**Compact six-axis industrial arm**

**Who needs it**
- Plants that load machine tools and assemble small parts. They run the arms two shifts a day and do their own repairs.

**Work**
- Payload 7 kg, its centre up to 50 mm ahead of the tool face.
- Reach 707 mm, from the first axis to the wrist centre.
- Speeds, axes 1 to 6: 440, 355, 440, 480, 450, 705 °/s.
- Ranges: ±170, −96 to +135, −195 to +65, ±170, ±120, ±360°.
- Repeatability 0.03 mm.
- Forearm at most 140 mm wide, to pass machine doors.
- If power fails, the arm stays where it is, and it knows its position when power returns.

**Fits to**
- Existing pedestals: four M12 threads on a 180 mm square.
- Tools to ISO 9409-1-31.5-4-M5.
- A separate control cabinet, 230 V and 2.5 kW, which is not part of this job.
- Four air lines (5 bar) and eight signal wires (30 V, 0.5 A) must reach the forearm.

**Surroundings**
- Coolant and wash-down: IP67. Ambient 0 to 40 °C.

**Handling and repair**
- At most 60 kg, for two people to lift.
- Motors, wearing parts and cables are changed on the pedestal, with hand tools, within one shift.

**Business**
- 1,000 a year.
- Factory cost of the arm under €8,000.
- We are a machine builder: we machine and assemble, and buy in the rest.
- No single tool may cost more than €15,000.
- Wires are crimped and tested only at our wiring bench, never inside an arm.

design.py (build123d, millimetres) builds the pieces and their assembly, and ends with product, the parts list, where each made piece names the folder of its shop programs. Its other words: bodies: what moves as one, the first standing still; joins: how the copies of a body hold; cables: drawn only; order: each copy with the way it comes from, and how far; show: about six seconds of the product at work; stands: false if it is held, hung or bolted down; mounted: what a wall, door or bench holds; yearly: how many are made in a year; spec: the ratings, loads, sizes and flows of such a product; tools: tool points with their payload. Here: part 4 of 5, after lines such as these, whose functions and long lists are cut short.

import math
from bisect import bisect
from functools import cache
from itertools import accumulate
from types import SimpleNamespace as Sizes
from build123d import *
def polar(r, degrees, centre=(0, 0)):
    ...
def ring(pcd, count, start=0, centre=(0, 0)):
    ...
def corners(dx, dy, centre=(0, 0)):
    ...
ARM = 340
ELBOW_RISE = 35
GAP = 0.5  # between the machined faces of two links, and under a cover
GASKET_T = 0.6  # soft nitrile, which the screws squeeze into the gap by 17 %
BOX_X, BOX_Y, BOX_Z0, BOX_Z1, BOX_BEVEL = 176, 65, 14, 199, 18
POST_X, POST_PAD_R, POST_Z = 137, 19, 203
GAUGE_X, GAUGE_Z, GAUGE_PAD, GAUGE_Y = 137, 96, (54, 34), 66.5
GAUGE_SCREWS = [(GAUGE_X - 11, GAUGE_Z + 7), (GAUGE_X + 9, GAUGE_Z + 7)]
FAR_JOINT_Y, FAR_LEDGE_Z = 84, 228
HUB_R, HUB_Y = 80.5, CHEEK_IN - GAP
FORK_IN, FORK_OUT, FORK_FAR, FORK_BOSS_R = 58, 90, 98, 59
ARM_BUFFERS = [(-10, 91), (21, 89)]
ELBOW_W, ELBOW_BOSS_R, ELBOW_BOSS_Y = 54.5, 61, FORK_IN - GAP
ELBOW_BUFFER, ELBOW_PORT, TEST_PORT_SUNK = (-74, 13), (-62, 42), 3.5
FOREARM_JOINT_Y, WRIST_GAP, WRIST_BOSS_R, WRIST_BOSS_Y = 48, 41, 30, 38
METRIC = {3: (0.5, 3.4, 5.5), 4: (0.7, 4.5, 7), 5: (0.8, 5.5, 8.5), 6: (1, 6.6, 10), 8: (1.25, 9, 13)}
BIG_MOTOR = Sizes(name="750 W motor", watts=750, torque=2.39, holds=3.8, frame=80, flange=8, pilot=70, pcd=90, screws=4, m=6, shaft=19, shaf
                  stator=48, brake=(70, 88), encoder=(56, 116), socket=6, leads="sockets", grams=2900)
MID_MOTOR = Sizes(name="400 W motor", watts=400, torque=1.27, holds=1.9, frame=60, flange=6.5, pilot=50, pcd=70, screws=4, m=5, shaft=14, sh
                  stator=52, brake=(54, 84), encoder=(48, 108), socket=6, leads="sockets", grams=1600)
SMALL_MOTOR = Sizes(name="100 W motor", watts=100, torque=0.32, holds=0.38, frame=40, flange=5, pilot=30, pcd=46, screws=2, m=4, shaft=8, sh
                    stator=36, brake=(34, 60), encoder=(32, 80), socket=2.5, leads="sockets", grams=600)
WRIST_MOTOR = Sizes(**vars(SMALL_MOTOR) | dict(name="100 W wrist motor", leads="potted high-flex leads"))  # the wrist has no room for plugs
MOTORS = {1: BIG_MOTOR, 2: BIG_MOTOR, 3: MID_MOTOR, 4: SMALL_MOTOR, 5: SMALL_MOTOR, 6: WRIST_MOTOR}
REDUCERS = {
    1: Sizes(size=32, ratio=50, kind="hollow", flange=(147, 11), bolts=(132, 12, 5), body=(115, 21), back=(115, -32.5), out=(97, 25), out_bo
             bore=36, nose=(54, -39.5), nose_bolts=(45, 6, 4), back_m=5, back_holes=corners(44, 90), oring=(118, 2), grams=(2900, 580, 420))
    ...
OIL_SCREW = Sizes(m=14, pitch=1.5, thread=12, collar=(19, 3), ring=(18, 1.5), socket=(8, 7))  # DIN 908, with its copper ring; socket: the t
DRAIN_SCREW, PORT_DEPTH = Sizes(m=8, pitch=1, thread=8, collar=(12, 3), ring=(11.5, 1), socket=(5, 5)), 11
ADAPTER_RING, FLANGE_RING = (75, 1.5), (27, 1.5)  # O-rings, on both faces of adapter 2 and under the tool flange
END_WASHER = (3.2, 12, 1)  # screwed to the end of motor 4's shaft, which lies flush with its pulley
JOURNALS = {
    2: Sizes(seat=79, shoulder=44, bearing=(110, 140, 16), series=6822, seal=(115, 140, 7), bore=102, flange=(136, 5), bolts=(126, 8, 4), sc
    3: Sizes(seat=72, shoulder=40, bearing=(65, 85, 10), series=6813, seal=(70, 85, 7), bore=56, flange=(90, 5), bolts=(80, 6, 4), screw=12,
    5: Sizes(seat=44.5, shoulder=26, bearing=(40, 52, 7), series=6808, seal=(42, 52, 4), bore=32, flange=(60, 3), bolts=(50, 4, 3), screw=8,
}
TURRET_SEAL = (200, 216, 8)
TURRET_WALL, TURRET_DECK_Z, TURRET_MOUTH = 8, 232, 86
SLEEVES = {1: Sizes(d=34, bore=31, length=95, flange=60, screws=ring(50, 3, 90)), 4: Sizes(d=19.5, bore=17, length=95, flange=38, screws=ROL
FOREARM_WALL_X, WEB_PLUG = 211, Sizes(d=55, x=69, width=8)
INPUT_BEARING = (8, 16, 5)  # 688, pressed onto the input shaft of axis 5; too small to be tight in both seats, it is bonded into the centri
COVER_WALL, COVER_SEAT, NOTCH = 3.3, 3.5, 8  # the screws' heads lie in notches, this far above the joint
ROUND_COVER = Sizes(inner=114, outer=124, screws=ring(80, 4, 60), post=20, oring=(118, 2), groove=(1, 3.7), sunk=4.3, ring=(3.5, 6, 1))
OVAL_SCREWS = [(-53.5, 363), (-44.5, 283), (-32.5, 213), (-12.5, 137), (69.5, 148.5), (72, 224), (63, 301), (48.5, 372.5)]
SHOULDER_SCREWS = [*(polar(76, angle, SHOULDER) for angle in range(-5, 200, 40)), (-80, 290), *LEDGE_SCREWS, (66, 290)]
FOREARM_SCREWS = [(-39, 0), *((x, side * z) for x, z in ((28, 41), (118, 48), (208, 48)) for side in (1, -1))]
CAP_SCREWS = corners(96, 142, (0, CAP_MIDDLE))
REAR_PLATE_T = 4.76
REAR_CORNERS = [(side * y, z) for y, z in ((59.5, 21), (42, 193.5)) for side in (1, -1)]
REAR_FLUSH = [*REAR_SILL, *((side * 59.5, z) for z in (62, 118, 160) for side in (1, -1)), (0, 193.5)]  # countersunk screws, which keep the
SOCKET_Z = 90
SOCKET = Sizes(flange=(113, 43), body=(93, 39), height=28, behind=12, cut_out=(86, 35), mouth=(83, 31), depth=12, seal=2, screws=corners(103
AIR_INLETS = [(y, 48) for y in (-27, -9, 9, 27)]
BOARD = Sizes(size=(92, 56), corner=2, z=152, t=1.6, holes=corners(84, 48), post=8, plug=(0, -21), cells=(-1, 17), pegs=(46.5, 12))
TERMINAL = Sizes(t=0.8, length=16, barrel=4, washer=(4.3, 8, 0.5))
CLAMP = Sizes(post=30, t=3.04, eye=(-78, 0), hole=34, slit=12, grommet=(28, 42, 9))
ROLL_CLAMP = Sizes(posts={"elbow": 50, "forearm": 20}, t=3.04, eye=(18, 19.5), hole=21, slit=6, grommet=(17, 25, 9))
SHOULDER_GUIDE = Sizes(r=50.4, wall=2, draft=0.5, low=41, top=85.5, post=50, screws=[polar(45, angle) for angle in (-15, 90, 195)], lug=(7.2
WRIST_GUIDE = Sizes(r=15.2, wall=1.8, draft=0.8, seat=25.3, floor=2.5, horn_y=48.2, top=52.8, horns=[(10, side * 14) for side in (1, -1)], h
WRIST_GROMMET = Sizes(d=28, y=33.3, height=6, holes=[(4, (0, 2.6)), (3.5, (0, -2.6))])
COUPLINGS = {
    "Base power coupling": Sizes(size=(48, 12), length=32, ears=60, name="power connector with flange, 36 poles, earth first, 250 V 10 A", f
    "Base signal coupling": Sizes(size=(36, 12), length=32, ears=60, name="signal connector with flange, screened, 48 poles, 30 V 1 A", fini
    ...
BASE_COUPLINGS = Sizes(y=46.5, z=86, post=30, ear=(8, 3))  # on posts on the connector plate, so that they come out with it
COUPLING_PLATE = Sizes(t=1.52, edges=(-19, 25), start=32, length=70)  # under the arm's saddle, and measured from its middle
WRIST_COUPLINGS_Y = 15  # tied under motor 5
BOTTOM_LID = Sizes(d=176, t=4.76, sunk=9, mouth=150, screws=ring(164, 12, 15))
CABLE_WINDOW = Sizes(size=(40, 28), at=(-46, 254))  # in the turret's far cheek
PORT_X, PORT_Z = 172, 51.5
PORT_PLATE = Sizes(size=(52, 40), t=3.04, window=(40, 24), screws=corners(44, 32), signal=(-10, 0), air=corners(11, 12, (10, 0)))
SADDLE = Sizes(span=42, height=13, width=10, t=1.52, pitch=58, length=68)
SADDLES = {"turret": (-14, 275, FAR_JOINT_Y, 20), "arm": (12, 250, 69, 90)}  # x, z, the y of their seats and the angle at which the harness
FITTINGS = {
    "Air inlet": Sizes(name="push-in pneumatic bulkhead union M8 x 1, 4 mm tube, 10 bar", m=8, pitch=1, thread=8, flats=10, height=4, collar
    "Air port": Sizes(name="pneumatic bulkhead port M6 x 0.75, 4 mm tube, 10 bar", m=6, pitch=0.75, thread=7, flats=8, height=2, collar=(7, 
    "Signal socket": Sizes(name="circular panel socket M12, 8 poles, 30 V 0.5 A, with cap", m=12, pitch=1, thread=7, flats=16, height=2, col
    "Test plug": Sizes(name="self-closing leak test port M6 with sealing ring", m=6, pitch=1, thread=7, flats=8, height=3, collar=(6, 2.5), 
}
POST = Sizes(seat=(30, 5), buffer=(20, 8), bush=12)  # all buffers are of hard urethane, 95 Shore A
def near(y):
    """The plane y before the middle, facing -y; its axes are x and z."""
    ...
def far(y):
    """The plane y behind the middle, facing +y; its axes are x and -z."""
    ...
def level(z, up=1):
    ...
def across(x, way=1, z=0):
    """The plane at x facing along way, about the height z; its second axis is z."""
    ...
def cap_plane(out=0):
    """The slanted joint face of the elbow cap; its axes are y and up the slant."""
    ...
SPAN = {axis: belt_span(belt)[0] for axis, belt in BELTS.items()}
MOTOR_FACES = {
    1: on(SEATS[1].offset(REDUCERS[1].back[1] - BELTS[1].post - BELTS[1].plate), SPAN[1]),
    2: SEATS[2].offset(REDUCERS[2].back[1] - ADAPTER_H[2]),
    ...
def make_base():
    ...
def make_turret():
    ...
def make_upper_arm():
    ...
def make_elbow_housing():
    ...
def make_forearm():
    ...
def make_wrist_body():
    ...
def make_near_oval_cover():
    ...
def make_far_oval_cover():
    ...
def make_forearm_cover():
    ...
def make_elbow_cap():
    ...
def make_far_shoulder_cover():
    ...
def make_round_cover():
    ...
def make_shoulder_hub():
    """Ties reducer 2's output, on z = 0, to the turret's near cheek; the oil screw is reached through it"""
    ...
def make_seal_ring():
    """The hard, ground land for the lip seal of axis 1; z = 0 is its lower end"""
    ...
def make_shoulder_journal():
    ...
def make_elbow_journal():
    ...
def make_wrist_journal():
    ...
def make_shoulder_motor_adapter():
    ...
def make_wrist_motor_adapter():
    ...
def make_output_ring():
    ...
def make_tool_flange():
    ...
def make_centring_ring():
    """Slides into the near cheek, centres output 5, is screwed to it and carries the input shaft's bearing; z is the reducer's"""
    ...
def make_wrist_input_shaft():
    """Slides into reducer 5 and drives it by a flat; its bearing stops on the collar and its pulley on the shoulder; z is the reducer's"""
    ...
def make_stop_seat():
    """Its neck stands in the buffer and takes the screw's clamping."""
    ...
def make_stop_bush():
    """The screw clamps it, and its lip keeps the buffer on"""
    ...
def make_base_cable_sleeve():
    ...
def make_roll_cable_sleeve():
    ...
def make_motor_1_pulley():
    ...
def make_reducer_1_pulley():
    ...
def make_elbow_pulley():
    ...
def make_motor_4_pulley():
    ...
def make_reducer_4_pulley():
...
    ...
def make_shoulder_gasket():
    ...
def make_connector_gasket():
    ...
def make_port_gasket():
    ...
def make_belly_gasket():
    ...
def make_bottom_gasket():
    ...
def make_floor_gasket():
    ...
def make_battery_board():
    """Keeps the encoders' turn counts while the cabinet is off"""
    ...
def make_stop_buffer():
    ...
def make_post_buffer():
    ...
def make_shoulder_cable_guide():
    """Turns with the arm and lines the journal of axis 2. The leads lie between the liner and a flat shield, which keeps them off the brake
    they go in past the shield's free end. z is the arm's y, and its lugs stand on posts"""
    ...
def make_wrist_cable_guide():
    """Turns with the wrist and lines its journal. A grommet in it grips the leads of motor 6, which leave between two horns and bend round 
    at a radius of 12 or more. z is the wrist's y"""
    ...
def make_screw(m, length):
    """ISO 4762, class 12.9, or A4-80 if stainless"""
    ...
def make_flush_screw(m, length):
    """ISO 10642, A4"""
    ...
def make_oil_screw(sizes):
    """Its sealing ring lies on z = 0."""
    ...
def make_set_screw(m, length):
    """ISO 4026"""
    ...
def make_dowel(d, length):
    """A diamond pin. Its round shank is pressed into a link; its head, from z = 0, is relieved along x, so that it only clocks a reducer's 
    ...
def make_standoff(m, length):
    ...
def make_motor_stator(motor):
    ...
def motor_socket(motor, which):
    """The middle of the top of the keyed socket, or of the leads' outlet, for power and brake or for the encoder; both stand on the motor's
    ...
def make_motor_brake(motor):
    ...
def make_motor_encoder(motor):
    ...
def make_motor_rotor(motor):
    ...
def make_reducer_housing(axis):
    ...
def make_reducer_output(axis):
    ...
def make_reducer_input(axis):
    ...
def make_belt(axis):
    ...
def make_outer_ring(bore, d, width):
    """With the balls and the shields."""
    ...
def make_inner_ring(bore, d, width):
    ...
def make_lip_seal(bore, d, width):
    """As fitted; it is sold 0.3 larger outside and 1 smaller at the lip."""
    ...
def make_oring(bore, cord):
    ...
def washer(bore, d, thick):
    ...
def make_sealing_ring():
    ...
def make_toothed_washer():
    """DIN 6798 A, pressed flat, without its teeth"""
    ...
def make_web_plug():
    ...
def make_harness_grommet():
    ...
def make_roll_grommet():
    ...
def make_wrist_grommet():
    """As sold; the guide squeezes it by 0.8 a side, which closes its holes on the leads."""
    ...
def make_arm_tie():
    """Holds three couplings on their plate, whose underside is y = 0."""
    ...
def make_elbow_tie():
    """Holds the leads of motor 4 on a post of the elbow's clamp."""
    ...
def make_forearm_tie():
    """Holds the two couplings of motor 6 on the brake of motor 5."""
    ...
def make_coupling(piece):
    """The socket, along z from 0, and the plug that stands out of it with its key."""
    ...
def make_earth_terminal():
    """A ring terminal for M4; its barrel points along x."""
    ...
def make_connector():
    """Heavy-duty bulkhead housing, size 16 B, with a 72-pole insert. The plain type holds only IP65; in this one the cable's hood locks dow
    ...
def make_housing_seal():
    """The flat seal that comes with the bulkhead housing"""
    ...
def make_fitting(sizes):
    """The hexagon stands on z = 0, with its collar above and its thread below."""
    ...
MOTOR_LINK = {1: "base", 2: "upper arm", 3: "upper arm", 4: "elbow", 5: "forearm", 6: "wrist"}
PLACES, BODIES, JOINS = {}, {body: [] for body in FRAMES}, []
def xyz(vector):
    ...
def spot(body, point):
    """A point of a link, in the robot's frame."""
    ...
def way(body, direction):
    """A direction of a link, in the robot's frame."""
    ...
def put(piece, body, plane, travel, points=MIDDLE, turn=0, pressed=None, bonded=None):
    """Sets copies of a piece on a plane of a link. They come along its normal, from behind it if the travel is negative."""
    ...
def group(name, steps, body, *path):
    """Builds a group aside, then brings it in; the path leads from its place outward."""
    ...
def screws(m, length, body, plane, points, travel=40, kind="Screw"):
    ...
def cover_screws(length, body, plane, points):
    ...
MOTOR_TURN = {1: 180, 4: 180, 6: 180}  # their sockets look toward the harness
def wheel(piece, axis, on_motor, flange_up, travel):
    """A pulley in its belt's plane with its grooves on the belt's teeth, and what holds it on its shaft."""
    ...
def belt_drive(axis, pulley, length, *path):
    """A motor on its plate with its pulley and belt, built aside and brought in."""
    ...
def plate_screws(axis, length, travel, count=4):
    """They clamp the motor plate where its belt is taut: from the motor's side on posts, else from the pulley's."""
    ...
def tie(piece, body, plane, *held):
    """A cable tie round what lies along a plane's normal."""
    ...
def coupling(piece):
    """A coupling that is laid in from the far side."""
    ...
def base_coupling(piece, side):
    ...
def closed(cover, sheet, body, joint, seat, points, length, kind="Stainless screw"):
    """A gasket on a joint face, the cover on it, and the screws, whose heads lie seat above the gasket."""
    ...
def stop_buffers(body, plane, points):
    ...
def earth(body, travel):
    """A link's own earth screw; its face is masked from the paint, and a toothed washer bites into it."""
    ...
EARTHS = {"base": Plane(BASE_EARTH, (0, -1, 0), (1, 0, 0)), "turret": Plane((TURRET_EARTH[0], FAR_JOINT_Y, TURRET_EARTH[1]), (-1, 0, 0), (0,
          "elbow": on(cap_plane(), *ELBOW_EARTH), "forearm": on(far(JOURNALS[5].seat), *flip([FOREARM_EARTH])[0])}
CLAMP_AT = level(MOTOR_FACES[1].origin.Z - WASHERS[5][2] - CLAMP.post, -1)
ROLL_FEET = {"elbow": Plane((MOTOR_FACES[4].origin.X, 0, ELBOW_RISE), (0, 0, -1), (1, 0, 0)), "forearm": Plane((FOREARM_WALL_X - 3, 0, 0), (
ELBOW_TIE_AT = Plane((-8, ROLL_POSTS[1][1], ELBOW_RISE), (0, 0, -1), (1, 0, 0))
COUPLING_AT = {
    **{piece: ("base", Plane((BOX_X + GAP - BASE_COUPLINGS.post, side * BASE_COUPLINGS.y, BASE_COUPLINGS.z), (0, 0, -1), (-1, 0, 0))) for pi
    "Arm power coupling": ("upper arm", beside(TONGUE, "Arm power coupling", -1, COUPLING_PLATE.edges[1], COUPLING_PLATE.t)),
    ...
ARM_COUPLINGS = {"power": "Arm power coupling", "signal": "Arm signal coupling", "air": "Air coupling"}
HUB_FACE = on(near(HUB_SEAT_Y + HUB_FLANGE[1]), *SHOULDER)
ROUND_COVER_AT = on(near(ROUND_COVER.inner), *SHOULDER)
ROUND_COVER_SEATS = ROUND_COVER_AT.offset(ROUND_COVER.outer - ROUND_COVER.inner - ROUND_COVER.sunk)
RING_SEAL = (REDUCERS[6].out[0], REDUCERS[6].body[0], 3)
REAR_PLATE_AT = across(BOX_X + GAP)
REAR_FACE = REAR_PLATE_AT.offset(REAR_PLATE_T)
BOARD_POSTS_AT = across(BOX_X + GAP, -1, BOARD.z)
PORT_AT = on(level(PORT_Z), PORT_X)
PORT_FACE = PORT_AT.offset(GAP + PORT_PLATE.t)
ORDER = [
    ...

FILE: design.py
    put("Wrist cable guide", "wrist", far(0), 50), screws(3, 6, "wrist", far(WRIST_GUIDE.seat + WRIST_GUIDE.floor), WRIST_GUIDE.screws),
    put("Wrist grommet", "wrist", far(WRIST_GROMMET.y), 40, pressed="Wrist cable guide-1"),
    *belt_drive(5, "Motor 5 pulley", 10, (0, -120, 0)), *plate_screws(5, 10, 40), *wheel("Reducer 5 pulley", 5, False, True, -30),
    coupling("Lead coupling"), coupling("Encoder coupling"),
    tie("Forearm tie", "forearm", Plane((SPAN[5], WRIST_COUPLINGS_Y + 8, 0), (0, 0, -1), (0, 1, 0)), "100 W motor brake-2", "Lead coupling-1", "Encoder coupling-1"), *earth("forearm", 40),
    # The user's ports are screwed into their plate on the bench, and joined to the harness while the forearm is open
    put("Port gasket", "forearm", PORT_AT.offset((GAP - GASKET_T) / 2), 20),
    *group("port plate", [put("Port plate", "forearm", PORT_AT.offset(GAP), 10), put("Signal socket", "forearm", PORT_FACE, 30, [PORT_PLATE.signal]),
                          put("Air port", "forearm", PORT_FACE, 30, PORT_PLATE.air)], "forearm", (0, 0, 40)),
    cover_screws(8, "forearm", PORT_FACE, PORT_PLATE.screws),
    # Plates, stops and covers close the robot
    *earth("base", 60),
    put("Connector gasket", "base", across(BOX_X + (GAP - GASKET_T) / 2), 20),
    *group("connector plate", [
        put("Connector plate", "base", REAR_PLATE_AT, 10), put("Housing seal", "base", REAR_FACE.offset((GAP - GASKET_T) / 2), 20, [(0, SOCKET_Z)]),
        put("Connector", "base", REAR_FACE.offset(GAP), 40, [(0, SOCKET_Z)]), screws(4, 10, "base", REAR_FACE.offset(GAP + 4), SOCKET.screws),
        put("Air inlet", "base", REAR_FACE, 30, AIR_INLETS), put("Standoff M3x8", "base", BOARD_POSTS_AT, 30, BOARD.holes),
        put("Battery board", "base", BOARD_POSTS_AT.offset(BOARD.post), 30), screws(3, 6, "base", BOARD_POSTS_AT.offset(BOARD.post + BOARD.t), BOARD.holes),
        *base_coupling("Base power coupling", -1), *base_coupling("Base signal coupling", 1)], "base", (100, 0, 0)),
    screws(3, 10, "base", REAR_FACE, REAR_CORNERS), screws(3, 10, "base", REAR_FACE, REAR_FLUSH, kind="Flush screw"),
    *closed("Bottom lid", "Bottom gasket", "base", level(BOTTOM_LID.sunk, -1), BOTTOM_LID.t, BOTTOM_LID.screws, 10, "Screw"),
    put("Gauge plate", "base", near(GAUGE_Y), 20), screws(3, 6, "base", near(GAUGE_Y + GAUGE_T), GAUGE_SCREWS),
    put("Stop seat", "base", level(POST_Z), 20, [(POST_X, 0)]), put("Post buffer", "base", level(POST_Z + POST.seat[1]), 20, [(POST_X, 0)]),
    screws(8, 25, "base", level(POST_Z + POST.seat[1] + POST.buffer[1]), [(POST_X, 0)]),
    *stop_buffers("upper arm", near(HUB_Y), ARM_BUFFERS), *stop_buffers("elbow", near(ELBOW_BOSS_Y), [ELBOW_BUFFER]),
    put("Standoff M3x20", "turret", HUB_FACE, 50, ROUND_COVER.screws),
    *group("round cover", [put("Round cover", "turret", ROUND_COVER_AT, 10), put("O-ring 118x2", "turret", ROUND_COVER_AT.offset(sum(ROUND_COVER.groove) / 2), -20)], "turret", (0, -40, 0)),
    put("Sealing ring", "turret", ROUND_COVER_SEATS, 20, ROUND_COVER.screws), cover_screws(12, "turret", ROUND_COVER_SEATS.offset(ROUND_COVER.ring[2]), ROUND_COVER.screws),
    *closed("Far shoulder cover", "Shoulder gasket", "turret", far(FAR_JOINT_Y), COVER_SEAT, SHOULDER_SCREWS, 10),
    *closed("Near oval cover", "Oval gasket", "upper arm", near(FORK_OUT), COVER_SEAT, OVAL_SCREWS, 10),
    *closed("Far oval cover", "Oval gasket", "upper arm", far(FORK_FAR), COVER_SEAT, OVAL_SCREWS, 10),
    *closed("Elbow cap", "Cap gasket", "elbow", cap_plane(), COVER_SEAT, CAP_SCREWS, 10),
    *closed("Forearm cover", "Forearm gasket", "forearm", near(FOREARM_JOINT_Y), COVER_SEAT, FOREARM_SCREWS, 8),
    *closed("Forearm cover", "Forearm gasket", "forearm", far(FOREARM_JOINT_Y), COVER_SEAT, FOREARM_SCREWS, 8),
    put("Test plug", "elbow", near(ELBOW_W - TEST_PORT_SUNK), 30, [ELBOW_PORT]),
]


# ======== Cables and air lines
# The cabinet, which is left out, takes 230 V and 2.5 kW. It holds the six amplifiers, the brake outputs and the two-channel stop circuit:
# the stop button, the guard and the enabling switch cut the amplifiers' torque and the brakes' supply, and the brakes then close by their springs.
# Each amplifier limits its motor's current to the reducer's peak torque and trips on overload or an encoder's heat alarm, and the mains enter through a 16 A breaker.
# Everything reaches the arm by the one 72-pole connector (10 A a pole).
# The heat of motors 3 and 5 leaves by their plates into the castings, that of 2 and 6 by their adapters and reducers. Motors 1 and 4 lose up to 30 and 20 W
# by aluminium plates and posts (1.1 and 0.7 W/K) into their reducers' housings, and so stand 30 K over the castings.
# The harness is four sections, each pinned and tested on the bench: the connector's pigtails, the main harness, the forearm's harness and the leads of motor 6.
# They join at keyed couplings in the base, the upper arm and the forearm, and go through the sleeves with their small plugs first, one after the other.
# A motor comes off the harness by the fork of its plate. Belt 1 passes over the two plugs in the base, and belt 4 over the three in the arm, which are drawn into the elbow.
# Main and forearm harness have no jackets: each lead is a greased bundle of loose, fine-stranded ETFE cores (150 C) of 2 at most, which slide on each other as an axis twists them.
# In the grommets, the saddles and the shoulder's guide the harness is bound with foam tape until they grip it; the tape and the motors' own plugs aren't drawn
#   Rail                      Source                       Load                                    Cable
#   230 V PWM, 4.5 A, 9 peak  amplifiers 1 and 2           750 W motors                            power 1, 2: 4 x 0.75 mm2 with earth, 2 x 0.3 for the brake
#   230 V PWM, 2.7 A, 6 peak  amplifier 3                  400 W motor                             power 3: 4 x 0.5 mm2 with earth, 2 x 0.3 for the brake
#   230 V PWM, 1 A, 3 peak    amplifiers 4, 5 and 6        100 W motors                            power 4, 5, 6: 3 x 0.25 mm2, earth 0.5, 2 x 0.14 for the brake
#   24 V, 2.2 A               six brake outputs            brakes of 0.5, 0.5, 0.3 and 3 x 0.3 A   the brake pair of each power cable
#   5 V, 0.9 A                the amplifiers' inputs       six encoders of 0.15 A, RS-485          encoder 1 to 6: supply, data and battery pairs, and a screen with a pole of its own
#   3.6 V, 0.3 mA             battery board                the encoders' turn counters             battery: to the connector, where the six battery pairs join it
#   Protective earth          the connector's contact      earth screws of four links              earth 1 to 4: 1.5 mm2; upper arm and wrist are bolted bare to earthed motors
#   30 V, 0.5 A a pole        the cabinet's outputs        signal socket on the forearm            signal: 8 x 0.14 mm2
#   Air, 5 bar                four inlets on the plate     four ports on the forearm               air 1 to 4: polyamide 12 tube 4 x 2.5, 100 C

# Two to a column of the flat harness
HARNESS = [*(f"{kind} {axis}" for axis in range(2, 7) for kind in ("power", "encoder")), "earth 4", "signal", "earth 3", "earth 2", "air 1", "air 2", "air 3", "air 4"]
COLUMNS = [-17.5, -11.7, -6.9, -2.6, 1.7, 6, 10.3, 14.6, 18.6]
FAMILY = {name: {"power": "power", "earth": "power", "air": "air"}.get(name.split()[0], "signal") for name in HARNESS}  # the coupling that it passes
NEAR_SIDE = [*(name for name in HARNESS if FAMILY[name] == "power"), "air 1", "air 2"]  # of motor 1
FOREARM_HARNESS = [name for name in HARNESS[4:] if name != "earth 2"]
# Where they lie in the sleeves of axes 1 and 4, and across the guide of axis 2: against its shield, or against its liner, with the air furthest from the brake
ROUND_1 = dict(zip(NEAR_SIDE + [name for name in HARNESS if name not in NEAR_SIDE], sorted(ring(9.6, 6, 30) + ring(21.4, 12, 15), key=lambda p: round(p[1], 1))))
ROUND_4 = dict(zip(("encoder 5", "earth 4", "air 1", "air 2", "air 3", "air 4", "power 6", "encoder 6", "power 5"), ring(12.2, 9)), signal=(0, 0))
# The middle of the loop of axis 3, as radius, angle and y about that axis: clockwise from the saddle, round the far cheek and down the journal; the leads turn by LAY from each place to the next
ELBOW_LOOP = [(90, 263, 77), (43, 223, 92), (37, 183, 98), (38, 128, 101), (40, 73, 103), (38, 23, 105), (34, -22, 105), (26, -67, 100), (16, -125, 84), (13, -170, 64), (6, -185, 40)]
LAY = 40
ROUND_3 = ROUND_4 | {"power 4": polar(9.8, 260), "encoder 4": polar(9.8, 300), "earth 3": polar(9.3, 60)}
ON_SHIELD = {"encoder 2": 23, "power 3": 12.2, "power 4": 7.6, "power 5": 3.5, "power 6": -0.6, "signal": -4.7, "earth 4": -8.3, "earth 3": -11.4}
ON_LINER = {"encoder 3": 9.8, "encoder 4": 6.2, "encoder 5": 2.6, "encoder 6": -1, "air 1": -4.9, "air 2": -9, "air 3": -13, "air 4": -16.9}
CABLE_D = {"power 1": 6, "power 2": 6, "power 3": 5, "power": 4, "encoder": 3.5, "air": 4, "signal": 4, "battery": 2.5, "earth": 3}
CABLE_FINISH = {"power": "orange plastic", "encoder": "black plastic", "air": "blue plastic", "signal": "grey plastic", "battery": "red plastic", "earth": "green plastic"}
LOOP_Z = 28  # the bottom of the loop of axis 1
PINS_X = REAR_FACE.origin.X + GAP - SOCKET.behind
X, Y, Z = Vector(1, 0, 0), Vector(0, 1, 0), Vector(0, 0, 1)


def plug(name, offset=(0, 0, 0), heading=(-1, 0, 0)):
    """A cable's end on its motor's socket, in the motor's own axes."""
    kind, axis = name.split()[0], int(name[-1])
    face = Plane(MOTOR_FACES[axis].location * Rot(0, 0, MOTOR_TURN.get(axis, 0)))
    return MOTOR_LINK[axis], face.from_local_coords(motor_socket(MOTORS[axis], kind) + offset), face.from_local_coords(heading) - face.origin


def round_axis(body, r, angle, y, way=1, centre=(0, 0), inward=0):
    """A place on a loop across a link, and its heading; way 1 is anticlockwise from the near side."""
    (x, z), (dx, dz) = polar(r, angle, centre), polar(1, angle + way * (90 + inward))
    return body, (x, y, z), (dx, 0, dz)


def terminal(body):
    """A lead's end in the barrel of a link's ring terminal."""
    return body, EARTHS[body].from_local_coords((TERMINAL.length, 0, TERMINAL.washer[2] + TERMINAL.barrel / 2 + 0.2)), -EARTHS[body].x_dir


def cable_d(name):
    return CABLE_D.get(name, CABLE_D[name.split()[0]])


def bundled(body, place, *stations):
    """A lead at its place in a round bundle; each station is the bundle's middle, its heading and the way that its first axis points."""
    for at, heading, first in stations:
        yield body, Plane(at, first, heading).from_local_coords(place), heading


def pole(piece, name, leads, end):
    """A lead's end on a coupling: 0 on the socket, 1 on the plug. The leads of its family lie in a row, the four tubes in a square."""
    (body, plane), sizes, leads = COUPLING_AT[piece], COUPLINGS[piece], [lead for lead in leads if FAMILY[lead] == FAMILY[name]]
    k = leads.index(name)
    place = corners(9, 9)[(3, 0, 2, 1)[k]] if FAMILY[name] == "air" else ((sizes.size[0] - 2) * (0.5 - (k + 0.5) / len(leads)), 0)
    return body, plane.from_local_coords((*place, end * sizes.length)), plane.z_dir


def motor_1_way(name, side):
    """Under the couplings and round a loop, with slack enough to draw the connector plate back by 100."""
    yield "base", (PINS_X, side * 16, SOCKET_Z - 12), -X
    yield "base", (128, side * 33, 54), (-1, side * 0.5, -0.5)
    yield "base", (89, side * 41, 36), (-1, side * 0.1, -0.3)
    yield "base", (-12, side * 64, 27), -X
    yield "base", (-34, side * 43, 30), -side * Y
    yield "base", (-12, side * 22, 34), X
    yield plug(name)


def base_pole(name, end):
    return pole(f"Base {FAMILY[name]} coupling", name, HARNESS, end)


def pigtail(name):
    _, end, _ = base_pole(name, 0)
    pin = Vector(PINS_X, 0.8 * end.Y, SOCKET_Z + 0.65 * (end.Z - BASE_COUPLINGS.z))
    yield "base", pin, 2 * (end - pin).normalized() + X
    yield base_pole(name, 0)


def base_way(name, column, row):
    """From the plate past motor 1, with slack enough to draw the plate back by 100, and down through the clamp. From there it hangs in a loop, rises through
    the sleeve of axis 1 and leaves by the turret's window and saddle: 470 lie free between clamp and saddle, and twist by 360 degrees a metre."""
    side, u, (x, y) = -1 if name in NEAR_SIDE else 1, COLUMNS[column], ROUND_1[name]
    if FAMILY[name] == "air":
        inlet = AIR_INLETS[int(name[-1]) - 1]
        height = abs(inlet[0]) / 4 - 36
        yield "base", (BOX_X + GAP + REAR_PLATE_T - FITTINGS["Air inlet"].thread, *inlet), -X
        yield "base", (112, side * 48, BASE_COUPLINGS.z + height - 8), -X
    else:
        height = base_pole(name, 1)[1].Z - BASE_COUPLINGS.z
        yield base_pole(name, 1)
    yield "base", (50, side * 56, 70 + 0.9 * height), (-1, side * 0.35, -0.1)
    eye, grip, r = CLAMP.eye[0], CLAMP_AT.origin.Z, -CLAMP.eye[0] / 2
    yield from bundled("base", (x, y), ((-26, side * 84, 92), (-1, 0, 0.9), side * Y), ((eye + 8, side * 48, 142), (-0.5, -side, 0.3), (-1, side / 2, 0)), ((eye, 0, grip + 8), -Z, -X),
                       ((eye, 0, grip - 8), -Z, -X), ((eye, 0, LOOP_Z + r), -Z, -X), ((eye + r, 0, LOOP_Z), X, -Z), ((0, 0, LOOP_Z + r), Z, X), ((0, 0, TURRET_DECK_Z - SLEEVES[1].length), Z, X))
    yield "turret", (x, y, TURRET_DECK_Z - 2), Z
    wx, wz = CABLE_WINDOW.at[0] - 1 + 0.8 * x, CABLE_WINDOW.at[1] - 1 - 0.6 * y
    yield "turret", (x - 24, y + 30, wz - 2), (-0.8, 1, 0)
    yield "turret", (wx, FAR_JOINT_Y - 5 - u / 8, wz), (0.3, 1, 0.5 - u / 35)
    x, z, y, angle = SADDLES["turret"]
    (x, z), heading = polar(u, angle - 90, (x, z)), round_axis("turret", 1, angle - 90, 0)[2]
    for along in (-SADDLE.width / 2, SADDLE.width / 2):
        yield "turret", Vector(x, y + 3.4 + 6 * row, z) + Vector(heading) * along, heading

def shoulder_way(name, column, row):
    """A loop under the far cover, 155 to 205 long where the ends of the range need 150 to 190; then through the guide, and round motor 2 into the neck."""
    guide, (turn, layer), r = SHOULDER_GUIDE, divmod(HARNESS.index(name), 3), cable_d(name) / 2
    for angle, y in ((0, 94.5), (90, 105.5)):
        yield round_axis("turret", 23 + 3.3 * turn, angle, y - 4 * layer, centre=(18 - 2.8 * turn, 329 - 4.2 * turn))
    if name in ON_LINER:
        x, z = ON_LINER[name], -math.sqrt((guide.r - guide.wall - r - 0.1) ** 2 - ON_LINER[name] ** 2)
    else:
        x, z = (ON_SHIELD[name], -guide.shield - guide.wall - r) if name in ON_SHIELD else polar(43.5, -55)
    yield "upper arm", (x, guide.top - 6 * (name != "power 2"), z), -Y
    if name == "power 2":
        yield plug(name, (-3, -7.5, 0), (-0.3, 1, 0))
    elif name == "encoder 2":
        yield round_axis("upper arm", 45.5, -42, 66)
        yield "upper arm", (40, 80, -18), (0, 1, 0.3)
        yield plug(name, (-3, -7.5, 0), (-0.3, 1, -1))
    else:
        yield "upper arm", (x, guide.low, z), -Y
        for angle in (-40, 15):
            yield round_axis("upper arm", 56 + 5 * row, angle, 8 + COLUMNS[column])


def neck_way(name, column, row):
    """Up the neck and through the window into the far cheek."""
    end = pole(ARM_COUPLINGS[FAMILY[name]], name, FOREARM_HARNESS, 0)
    yield "upper arm", (36 - COLUMNS[column], 30 + 5 * row, 118), (-0.1, 0.4, 1)
    yield end


def elbow_loop(name):
    """A lead's places in the loop of axis 3; the lay gives all leads nearly the same length."""
    middle = [Vector(x, y, z) for r, angle, y in ELBOW_LOOP for x, z in [polar(r, angle, (0, ARM))]]
    (u, v), places = ROUND_3[name], []
    for k, at in enumerate(middle):
        heading, radial = middle[min(k + 1, len(middle) - 1)] - middle[max(k - 1, 0)], Vector(at.X, 0, at.Z - ARM)
        section = Plane(at, radial.cross(heading), heading)
        places.append(section.from_local_coords(Vector(u, -v).rotate(Axis.Z, LAY * (len(middle) - 1 - k))))
    for before, at, after in zip(places, places[1:], places[2:]):
        yield "upper arm", at, after - before


def elbow_way(name, column, row):
    """From the coupling under the arm's saddle, in a loop round the far cheek and through the elbow's journal to its clamp. Both are closed with axis 3 in the middle
    of its range; the loop lies free between them, shares the twist along its length, and draws in as the forearm folds back."""
    yield pole(ARM_COUPLINGS[FAMILY[name]], name, FOREARM_HARNESS, 1)
    x, z, y, _ = SADDLES["arm"]
    x, y = x + 6 - COLUMNS[column], y + COUPLING_PLATE.t + 3.3 + 5 * row
    for along in (-SADDLE.width / 2, SADDLE.width / 2):
        yield "upper arm", (x, y, z + along), Z
    yield from elbow_loop(name)
    if name in ROUND_4:
        y, z = ROUND_4[name]
        x, z = -11 + z, 8 + y
    else:
        x, z = (-20, 2 + 5 * row) if column == 2 else (4, 20)
    yield "elbow", (x, JOURNALS[3].shoulder + 6, z), (-0.1, -1, 0.2)
    if column == 2:
        yield "elbow", (-23, 2, 14 + 5 * row), (0, -1, 0.3)
        yield "elbow", ELBOW_TIE_AT.from_local_coords((5, 2 - 4 * row)), X
        yield "elbow", (10 + 18 * row, -25 - row, 16), (0.5 + 0.3 * row, -0.15, -1)
        yield plug(name, (-2.2, -5, 0), (0, 1, 0))
    elif name == "earth 3":
        yield "elbow", (23, 29, 45), (0.7, 0, 1)
        yield terminal("elbow")


def roll_way(name):
    """From the elbow's clamp in a loop round the back of motor 4, and through the sleeve to the forearm's clamp: 470 lie free, and twist by 360 degrees a metre.
    The loop winds up or opens as they twist, and gives the 0.4 that the outer leads draw in."""
    (y, z), (drop, eye), clamp = ROUND_4[name], ROLL_CLAMP.eye, ROLL_FEET["elbow"].origin.X + ROLL_CLAMP.posts["elbow"]
    yield from bundled("elbow", (y, -z), ((clamp - 3, eye, ELBOW_RISE - drop), X, Z), ((clamp + 7, eye, ELBOW_RISE - drop), X, Z), ((44, 26, 19), (1, 0.45, 0), Z),
                       ((63, 38, -2), (0.15, 0.1, -1), X), ((67, 38, -28), (0.2, 0, -1), X), ((72, 18, -48), -Y, X), ((72, -18, -48), -Y, X), ((67, -38, -28), (-0.2, 0, 1), X),
                       ((60, -38, 14), (-0.1, 0, 1), X), ((58, -18, ELBOW_RISE - 1), (-0.1, 1, 0.2), X), ((39, 0, ELBOW_RISE), -X, Y), ((MOTOR_FACES[4].origin.X, 0, ELBOW_RISE), -X, Y))
    yield "forearm", (FOREARM_WALL_X - 2, y, z), -X
    yield "forearm", (ROLL_FEET["forearm"].origin.X - ROLL_CLAMP.posts["forearm"] - 6, y, z), -X


def wrist_pole(name, end):
    piece = "Lead coupling" if FAMILY[name] == "power" else "Encoder coupling"
    return pole(piece, name, [name], end)


def forearm_way(name, column):
    """From the forearm's clamp to motor 5, the couplings of motor 6, the earth screw or the user's ports."""
    if column == 3:
        yield plug(name)
    elif column == 4:
        x, _, z = wrist_pole(name, 0)[1]
        yield "forearm", (x + 24, -9, z - 4), (-1, 0, -0.3)
        yield wrist_pole(name, 0)
    elif name == "earth 4":
        yield "forearm", (SPAN[5] + 12, 26, 29), (-1, 0.4, 0)
        yield "forearm", (SPAN[5] - 18, 42, 19), (-1, 0.3, -0.8)
        yield terminal("forearm")
    else:
        x, y = PORT_PLATE.signal if name == "signal" else PORT_PLATE.air[int(name[-1]) - 1]
        if name != "signal":
            yield "forearm", (PORT_X - 5, 1.4 * y, 21.5), (0.4, 0.03 * y, 1)
        yield "forearm", (PORT_X + x, y, PORT_Z + GAP + PORT_PLATE.t - FITTINGS["Air port"].thread), Z


def wrist_way(name, row):
    """A lead of motor 6, from its coupling: a bow under the far cover has 55 to spare, and it takes 45 to bend round a horn of the guide at either end of axis 5.
    From the guide's throat on it turns with the wrist, and the grommet keeps all pull and bending off the motor's outlet."""
    y, side, r = WRIST_GUIDE.top - 1.5, 2 * row - 1, 17
    yield wrist_pole(name, 1)
    yield from bundled("forearm", (0, -2 * side), ((SPAN[5], y, -7), Z, Y), ((SPAN[5], y, 6), Z, Y), ((SPAN[5] - r, y, 6 + r), -X, Y), ((SPAN[5] - 2 * r, y, 6), -Z, Y),
                       ((74, y, -9), -X, Y), ((42, y, 1), (-1, 0, 0.35), Y))
    yield "wrist", (12, y, 2 * side), -X
    z = -WRIST_GROMMET.holes[row][1][1]
    for along in (WRIST_GROMMET.height, 0):
        yield "wrist", (0, WRIST_GROMMET.y + along, z), -Y
    if row:
        yield "wrist", (10, 23.3, z), X
    yield plug(name, (-1.7, -z, 5), (-0.7, 0, -1)) if row else plug(name, (0, -z, 3), (-1, 0, -0.8))


def sections(name):
    """The lengths of one lead, from coupling to coupling, each as the points that it passes."""
    lead = name, *divmod(HARNESS.index(name), 2)
    if FAMILY[name] != "air":
        yield pigtail(name)
    if name == "earth 2":
        yield [*base_way(*lead), terminal("turret")]
    elif name in FOREARM_HARNESS:
        yield [*base_way(*lead), *shoulder_way(*lead), *neck_way(*lead)]
        yield [*elbow_way(*lead), *([*roll_way(name), *forearm_way(*lead[:2])] if name in ROUND_4 else [])]
    else:
        yield [*base_way(*lead), *shoulder_way(*lead), *([plug(name)] if name[-1] == "3" else [])]
    if name[-1] == "6":
        yield wrist_way(name, lead[2])


def cable(name, points):
    through = [[body, spot(body, point), way(body, Vector(heading).normalized())] for body, point, heading in points]
    return {"d": cable_d(name), "finish": CABLE_FINISH[name.split()[0]], "through": through}


CABLES = [
    cable("power 1", motor_1_way("power 1", -1)), cable("encoder 1", motor_1_way("encoder 1", 1)),
    *(cable(name, points) for name in HARNESS for points in sections(name)),
    cable("earth 1", [("base", (PINS_X, -26, SOCKET_Z - 12), -X), ("base", (152, -34, 56), -Z), ("base", (156, -14, 33), Y), terminal("base")]),
    cable("battery", [("base", (BOX_X + GAP - BOARD.post - BOARD.t, 0, BOARD.z + BOARD.plug[1]), -X), ("base", (155, 0, 117), -Z), ("base", (PINS_X, 0, SOCKET_Z + 11), X)]),
]


def copies(piece, shape):
    return [place * shape for place in PLACES[piece]]


if __name__ == "__main__":
    assembly = Compound(children=[
        *copies("Base", make_base()),  # Base
        *copies("Reducer 1 pulley", make_reducer_1_pulley()),  # Reducer 1 pulley
        *copies("Motor 1 plate", make_motor_1_plate()),  # Motor 1 plate
        *copies("Motor 1 pulley", make_motor_1_pulley()),  # Motor 1 pulley
        *copies("Harness clamp", make_harness_clamp()),  # Harness clamp
        *copies("Turret", make_turret()),  # Turret
        *copies("Seal ring", make_seal_ring()),  # Seal ring
        *copies("Base cable sleeve", make_base_cable_sleeve()),  # Base cable sleeve
        *copies("Floor gasket", make_floor_gasket()),  # Floor gasket
        *copies("Floor lid", make_floor_lid()),  # Floor lid
        *copies("Upper arm", make_upper_arm()),  # Upper arm
        *copies("Shoulder motor adapter", make_shoulder_motor_adapter()),  # Shoulder motor adapter
        *copies("Shoulder hub", make_shoulder_hub()),  # Shoulder hub
        *copies("Shoulder journal", make_shoulder_journal()),  # Shoulder journal
        *copies("Elbow housing", make_elbow_housing()),  # Elbow housing
        *copies("Reducer 4 pulley", make_reducer_4_pulley()),  # Reducer 4 pulley
        *copies("Elbow journal", make_elbow_journal()),  # Elbow journal
        *copies("Motor 3 plate", make_motor_3_plate()),  # Motor 3 plate
        *copies("Elbow pulley", make_elbow_pulley()),  # Elbow pulley
        *copies("Motor 4 plate", make_motor_4_plate()),  # Motor 4 plate
        *copies("Motor 4 pulley", make_motor_4_pulley()),  # Motor 4 pulley
        *copies("Forearm", make_forearm()),  # Forearm
        *copies("Roll cable sleeve", make_roll_cable_sleeve()),  # Roll cable sleeve
        *copies("Roll clamp", make_roll_clamp()),  # Roll clamp
        *copies("Elbow clamp", make_elbow_clamp()),  # Elbow clamp
        *copies("Coupling plate", make_coupling_plate()),  # Coupling plate
        *copies("Shoulder cable guide", make_shoulder_cable_guide()),  # Shoulder cable guide
        *copies("Wrist cable guide", make_wrist_cable_guide()),  # Wrist cable guide
        *copies("Wrist body", make_wrist_body()),  # Wrist body
        *copies("Wrist motor adapter", make_wrist_motor_adapter()),  # Wrist motor adapter
        *copies("Output ring", make_output_ring()),  # Output ring
        *copies("Tool flange", make_tool_flange()),  # Tool flange
        *copies("Centring ring", make_centring_ring()),  # Centring ring
        *copies("Wrist journal", make_wrist_journal()),  # Wrist journal
        *copies("Wrist input shaft", make_wrist_input_shaft()),  # Wrist input shaft
        *copies("Motor 5 plate", make_motor_5_plate()),  # Motor 5 plate
        *copies("Motor 5 pulley", make_motor_5_pulley()),  # Motor 5 pulley
        *copies("Reducer 5 pulley", make_reducer_5_pulley()),  # Reducer 5 pulley
        *copies("Cable saddle", make_cable_saddle()),  # Cable saddle
        *copies("Connector gasket", make_connector_gasket()),  # Connector gasket
        *copies("Connector plate", make_connector_plate()),  # Connector plate
        *copies("Battery board", make_battery_board()),  # Battery board
        *copies("Bottom gasket", make_bottom_gasket()),  # Bottom gasket
        *copies("Bottom lid", make_bottom_lid()),  # Bottom lid
        *copies("Gauge plate", make_gauge_plate()),  # Gauge plate
        *copies("Stop seat", make_stop_seat()),  # Stop seat
        *copies("Post buffer", make_post_buffer()),  # Post buffer
        *copies("Stop buffer", make_stop_buffer()),  # Stop buffer
        *copies("Stop bush", make_stop_bush()),  # Stop bush
        *copies("Round cover", make_round_cover()),  # Round cover
        *copies("Shoulder gasket", make_shoulder_gasket()),  # Shoulder gasket
        *copies("Far shoulder cover", make_far_shoulder_cover()),  # Far shoulder cover
        *copies("Oval gasket", make_oval_gasket()),  # Oval gasket
        *copies("Near oval cover", make_near_oval_cover()),  # Near oval cover
        *copies("Far oval cover", make_far_oval_cover()),  # Far oval cover
        *copies("Cap gasket", make_cap_gasket()),  # Cap gasket
        *copies("Elbow cap", make_elbow_cap()),  # Elbow cap
        *copies("Forearm gasket", make_forearm_gasket()),  # Forearm gasket
        *copies("Forearm cover", make_forearm_cover()),  # Forearm cover
        *copies("Belly gasket", make_belly_gasket()),  # Belly gasket
        *copies("Belly plate", make_belly_plate()),  # Belly plate
        *copies("Port gasket", make_port_gasket()),  # Port gasket
        *copies("Port plate", make_port_plate()),  # Port plate
        *copies("750 W motor stator", make_motor_stator(BIG_MOTOR)),  # 750 W motor stator
        *copies("750 W motor brake", make_motor_brake(BIG_MOTOR)),  # 750 W motor brake
        *copies("750 W motor encoder", make_motor_encoder(BIG_MOTOR)),  # 750 W motor encoder
        *copies("750 W motor rotor", make_motor_rotor(BIG_MOTOR)),  # 750 W motor rotor
        *copies("400 W motor stator", make_motor_stator(MID_MOTOR)),  # 400 W motor stator
        *copies("400 W motor brake", make_motor_brake(MID_MOTOR)),  # 400 W motor brake
        *copies("400 W motor encoder", make_motor_encoder(MID_MOTOR)),  # 400 W motor encoder
        *copies("400 W motor rotor", make_motor_rotor(MID_MOTOR)),  # 400 W motor rotor
        *copies("100 W motor stator", make_motor_stator(SMALL_MOTOR)),  # 100 W motor stator
        *copies("100 W motor brake", make_motor_brake(SMALL_MOTOR)),  # 100 W motor brake
        *copies("100 W motor encoder", make_motor_encoder(SMALL_MOTOR)),  # 100 W motor encoder
        *copies("100 W motor rotor", make_motor_rotor(SMALL_MOTOR)),  # 100 W motor rotor
        *copies("100 W wrist motor stator", make_motor_stator(WRIST_MOTOR)),  # 100 W wrist motor stator
        *copies("100 W wrist motor brake", make_motor_brake(WRIST_MOTOR)),  # 100 W wrist motor brake
        *copies("100 W wrist motor encoder", make_motor_encoder(WRIST_MOTOR)),  # 100 W wrist motor encoder
        *copies("100 W wrist motor rotor", make_motor_rotor(WRIST_MOTOR)),  # 100 W wrist motor rotor
        *copies("Reducer 1 housing", make_reducer_housing(1)),  # Reducer 1 housing
        *copies("Reducer 1 output", make_reducer_output(1)),  # Reducer 1 output
        *copies("Reducer 1 input", make_reducer_input(1)),  # Reducer 1 input
        *copies("Reducer 2 housing", make_reducer_housing(2)),  # Reducer 2 housing
        *copies("Reducer 2 output", make_reducer_output(2)),  # Reducer 2 output
        *copies("Reducer 2 input", make_reducer_input(2)),  # Reducer 2 input
        *copies("Reducer 4 housing", make_reducer_housing(4)),  # Reducer 4 housing
        *copies("Reducer 4 output", make_reducer_output(4)),  # Reducer 4 output
        *copies("Reducer 4 input", make_reducer_input(4)),  # Reducer 4 input
        *copies("Reducer 3 housing", make_reducer_housing(3)),  # Reducer 3 housing
        *copies("Reducer 3 output", make_reducer_output(3)),  # Reducer 3 output
        *copies("Reducer 3 input", make_reducer_input(3)),  # Reducer 3 input
        *copies("Reducer 5 housing", make_reducer_housing(5)),  # Reducer 5 housing
        *copies("Reducer 5 output", make_reducer_output(5)),  # Reducer 5 output
        *copies("Reducer 5 input", make_reducer_input(5)),  # Reducer 5 input
        *copies("Reducer 6 housing", make_reducer_housing(6)),  # Reducer 6 housing
        *copies("Reducer 6 output", make_reducer_output(6)),  # Reducer 6 output
        *copies("Reducer 6 input", make_reducer_input(6)),  # Reducer 6 input
        *copies("Belt 1", make_belt(1)),  # Belt 1
        *copies("Bearing 6822 outer ring", make_outer_ring(*JOURNALS[2].bearing)),  # Bearing 6822 outer ring
        *copies("Bearing 6822 inner ring", make_inner_ring(*JOURNALS[2].bearing)),  # Bearing 6822 inner ring
        *copies("Bearing 6813 outer ring", make_outer_ring(*JOURNALS[3].bearing)),  # Bearing 6813 outer ring
        *copies("Bearing 6813 inner ring", make_inner_ring(*JOURNALS[3].bearing)),  # Bearing 6813 inner ring
        *copies("Belt 3", make_belt(3)),  # Belt 3
        *copies("Belt 4", make_belt(4)),  # Belt 4
        *copies("Bearing 6808 outer ring", make_outer_ring(*JOURNALS[5].bearing)),  # Bearing 6808 outer ring
        *copies("Bearing 6808 inner ring", make_inner_ring(*JOURNALS[5].bearing)),  # Bearing 6808 inner ring
        *copies("Bearing 688 outer ring", make_outer_ring(*INPUT_BEARING)),  # Bearing 688 outer ring
        *copies("Bearing 688 inner ring", make_inner_ring(*INPUT_BEARING)),  # Bearing 688 inner ring
        *copies("Belt 5", make_belt(5)),  # Belt 5
        *copies("O-ring 118x2", make_oring(118, 2)),  # O-ring 118x2
        *copies("O-ring 76x1.5", make_oring(76, 1.5)),  # O-ring 76x1.5
        *copies("O-ring 90x1.5", make_oring(90, 1.5)),  # O-ring 90x1.5
        *copies("O-ring 60x1.5", make_oring(60, 1.5)),  # O-ring 60x1.5
        *copies("O-ring 75x1.5", make_oring(*ADAPTER_RING)),  # O-ring 75x1.5
        *copies("O-ring 27x1.5", make_oring(*FLANGE_RING)),  # O-ring 27x1.5
        *copies("Oil screw", make_oil_screw(OIL_SCREW)),  # Oil screw
        *copies("Drain screw", make_oil_screw(DRAIN_SCREW)),  # Drain screw
        *copies("Harness grommet", make_harness_grommet()),  # Harness grommet
        *copies("Roll grommet", make_roll_grommet()),  # Roll grommet
        *copies("Wrist grommet", make_wrist_grommet()),  # Wrist grommet
        *copies("Arm tie", make_arm_tie()),  # Arm tie
        *copies("Elbow tie", make_elbow_tie()),  # Elbow tie
        *copies("Forearm tie", make_forearm_tie()),  # Forearm tie
        *copies("Base power coupling", make_coupling("Base power coupling")),  # Base power coupling
        *copies("Base signal coupling", make_coupling("Base signal coupling")),  # Base signal coupling
        *copies("Arm power coupling", make_coupling("Arm power coupling")),  # Arm power coupling
        *copies("Arm signal coupling", make_coupling("Arm signal coupling")),  # Arm signal coupling
        *copies("Air coupling", make_coupling("Air coupling")),  # Air coupling
        *copies("Lead coupling", make_coupling("Lead coupling")),  # Lead coupling
        *copies("Encoder coupling", make_coupling("Encoder coupling")),  # Encoder coupling
        *copies("Toothed washer", make_toothed_washer()),  # Toothed washer
        *copies("Earth terminal", make_earth_terminal()),  # Earth terminal
        *copies("Lip seal 200", make_lip_seal(*TURRET_SEAL)),  # Lip seal 200
        *copies("Lip seal 115", make_lip_seal(*JOURNALS[2].seal)),  # Lip seal 115
        *copies("Lip seal 70", make_lip_seal(*JOURNALS[3].seal)),  # Lip seal 70
        *copies("Lip seal 97", make_lip_seal(*REDUCERS[2].seal)),  # Lip seal 97
        *copies("Lip seal 88", make_lip_seal(*REDUCERS[3].seal)),  # Lip seal 88
        *copies("Lip seal 62", make_lip_seal(*REDUCERS[4].seal)),  # Lip seal 62
        *copies("Lip seal 54", make_lip_seal(*REDUCERS[5].seal)),  # Lip seal 54
        *copies("Web plug", make_web_plug()),  # Web plug
        *copies("Lip seal 42", make_lip_seal(*JOURNALS[5].seal)),  # Lip seal 42
        *copies("Lip seal 55", make_lip_seal(*RING_SEAL)),  # Lip seal 55
        *copies("Connector", make_connector()),  # Connector
        *copies("Housing seal", make_housing_seal()),  # Housing seal
        *copies("Air inlet", make_fitting(FITTINGS["Air inlet"])),  # Air inlet
        *copies("Sealing ring", make_sealing_ring()),  # Sealing ring
        *copies("Signal socket", make_fitting(FITTINGS["Signal socket"])),  # Signal socket
        *copies("Air port", make_fitting(FITTINGS["Air port"])),  # Air port
        *copies("Test plug", make_fitting(FITTINGS["Test plug"])),  # Test plug
        *copies("Standoff M5x20", make_standoff(5, 20)),  # Standoff M5x20
        *copies("Standoff M5x30", make_standoff(5, 30)),  # Standoff M5x30
        *copies("Standoff M4x25", make_standoff(4, 25)),  # Standoff M4x25
        *copies("Standoff M3x8", make_standoff(3, 8)),  # Standoff M3x8
        *copies("Standoff M3x20", make_standoff(3, 20)),  # Standoff M3x20
        *copies("Standoff M3x30", make_standoff(3, 30)),  # Standoff M3x30
        *copies("Standoff M3x50", make_standoff(3, 50)),  # Standoff M3x50
        *copies("End washer", washer(*END_WASHER)),  # End washer
        *copies("Washer M4", washer(*WASHERS[4])),  # Washer M4
        *copies("Washer M5", washer(*WASHERS[5])),  # Washer M5
        *copies("Set screw M4x6", make_set_screw(4, 6)),  # Set screw M4x6
        *copies("Dowel 5x12", make_dowel(5, 12)),  # Dowel 5x12
        *copies("Dowel 4x10", make_dowel(4, 10)),  # Dowel 4x10
        *copies("Set screw M3x5", make_set_screw(3, 5)),  # Set screw M3x5
        *copies("Dowel 3x8", make_dowel(3, 8)),  # Dowel 3x8
        *copies("Screw M3x6", make_screw(3, 6)),  # Screw M3x6
        *copies("Screw M3x8", make_screw(3, 8)),  # Screw M3x8
        *copies("Screw M3x10", make_screw(3, 10)),  # Screw M3x10
        *copies("Screw M3x16", make_screw(3, 16)),  # Screw M3x16
        *copies("Screw M3x20", make_screw(3, 20)),  # Screw M3x20
        *copies("Screw M3x22", make_screw(3, 22)),  # Screw M3x22
        *copies("Screw M4x8", make_screw(4, 8)),  # Screw M4x8
        *copies("Screw M4x10", make_screw(4, 10)),  # Screw M4x10
        *copies("Screw M4x12", make_screw(4, 12)),  # Screw M4x12
        *copies("Screw M4x14", make_screw(4, 14)),  # Screw M4x14
        *copies("Screw M4x16", make_screw(4, 16)),  # Screw M4x16
        *copies("Screw M5x12", make_screw(5, 12)),  # Screw M5x12
        *copies("Screw M5x16", make_screw(5, 16)),  # Screw M5x16
        *copies("Screw M5x20", make_screw(5, 20)),  # Screw M5x20
        *copies("Screw M6x16", make_screw(6, 16)),  # Screw M6x16
        *copies("Screw M6x25", make_screw(6, 25)),  # Screw M6x25
        *copies("Screw M8x25", make_screw(8, 25)),  # Screw M8x25
        *copies("Stainless screw M3x8", make_screw(3, 8)),  # Stainless screw M3x8
        *copies("Stainless screw M3x10", make_screw(3, 10)),  # Stainless screw M3x10
        *copies("Stainless screw M3x12", make_screw(3, 12)),  # Stainless screw M3x12
        *copies("Stainless screw M6x12", make_screw(6, 12)),  # Stainless screw M6x12
        *copies("Flush screw M3x8", make_flush_screw(3, 8)),  # Flush screw M3x8
        *copies("Flush screw M3x10", make_flush_screw(3, 10)),  # Flush screw M3x10
        *copies("Flush screw M3x12", make_flush_screw(3, 12)),  # Flush screw M3x12
    ])


# ======== The product

WHITE, BLACK = "#eff1f7 paint", "#2e2f31 paint"

MADE = [
    ("aluminium A356", BLACK, ["Base"]),
    ("aluminium A356", WHITE, ["Turret", "Upper arm", "Elbow housing", "Forearm", "Wrist body", "Far shoulder cover", "Near oval cover", "Far oval cover", "Elbow cap", "Forearm cover"]),
    ("aluminium 6061-T6", WHITE, ["Round cover"]),
    ("aluminium 6061-T6", "aluminium", ["Shoulder motor adapter", "Wrist motor adapter"]),
    ("aluminium 5052-H32", "aluminium", ["Motor 1 plate", "Motor 4 plate"]),
    ("aluminium 7075-T6", "aluminium", ["Motor 1 pulley", "Reducer 1 pulley", "Elbow pulley", "Motor 4 pulley", "Reducer 4 pulley", "Motor 5 pulley", "Reducer 5 pulley"]),
    ("steel C45", "blackened steel", ["Shoulder hub", "Shoulder journal", "Elbow journal", "Wrist journal", "Output ring", "Tool flange", "Centring ring", "Wrist input shaft", "Stop seat"]),
    ("steel C45", WHITE, ["Stop bush"]),
    ("stainless steel 420", "ground steel", ["Seal ring"]),
    ("acetal (POM)", "white plastic", ["Base cable sleeve", "Roll cable sleeve"]),
    ("mild steel S235", "zinc steel", ["Motor 3 plate", "Motor 5 plate", "Harness clamp", "Roll clamp", "Elbow clamp"]),
    ("mild steel S235", BLACK, ["Gauge plate", "Connector plate"]),
    ("mild steel S235", WHITE, ["Belly plate"]),
    ("steel DC01", "zinc steel", ["Cable saddle", "Coupling plate"]),
    ("aluminium 5052-H32", BLACK, ["Bottom lid"]),
    ("aluminium 5052-H32", WHITE, ["Port plate", "Floor lid"]),
    ("rubber NBR", "black rubber", [piece for piece in PLACES if piece.endswith("gasket")]),
    ("TPU", "white plastic", ["Stop buffer"]),
    ("TPU", "black plastic", ["Post buffer"]),
    ("FR4", "green plastic", ["Battery board"]),
    ("PA6", "white plastic", ["Shoulder cable guide", "Wrist cable guide"]),
]


def thread(m, point, z0, z1, male=False, pitch=None):
    return {"male": male, "d": m, "pitch": pitch or METRIC[m][0], "from": xyz((*point, z0)), "to": xyz((*point, z1))}
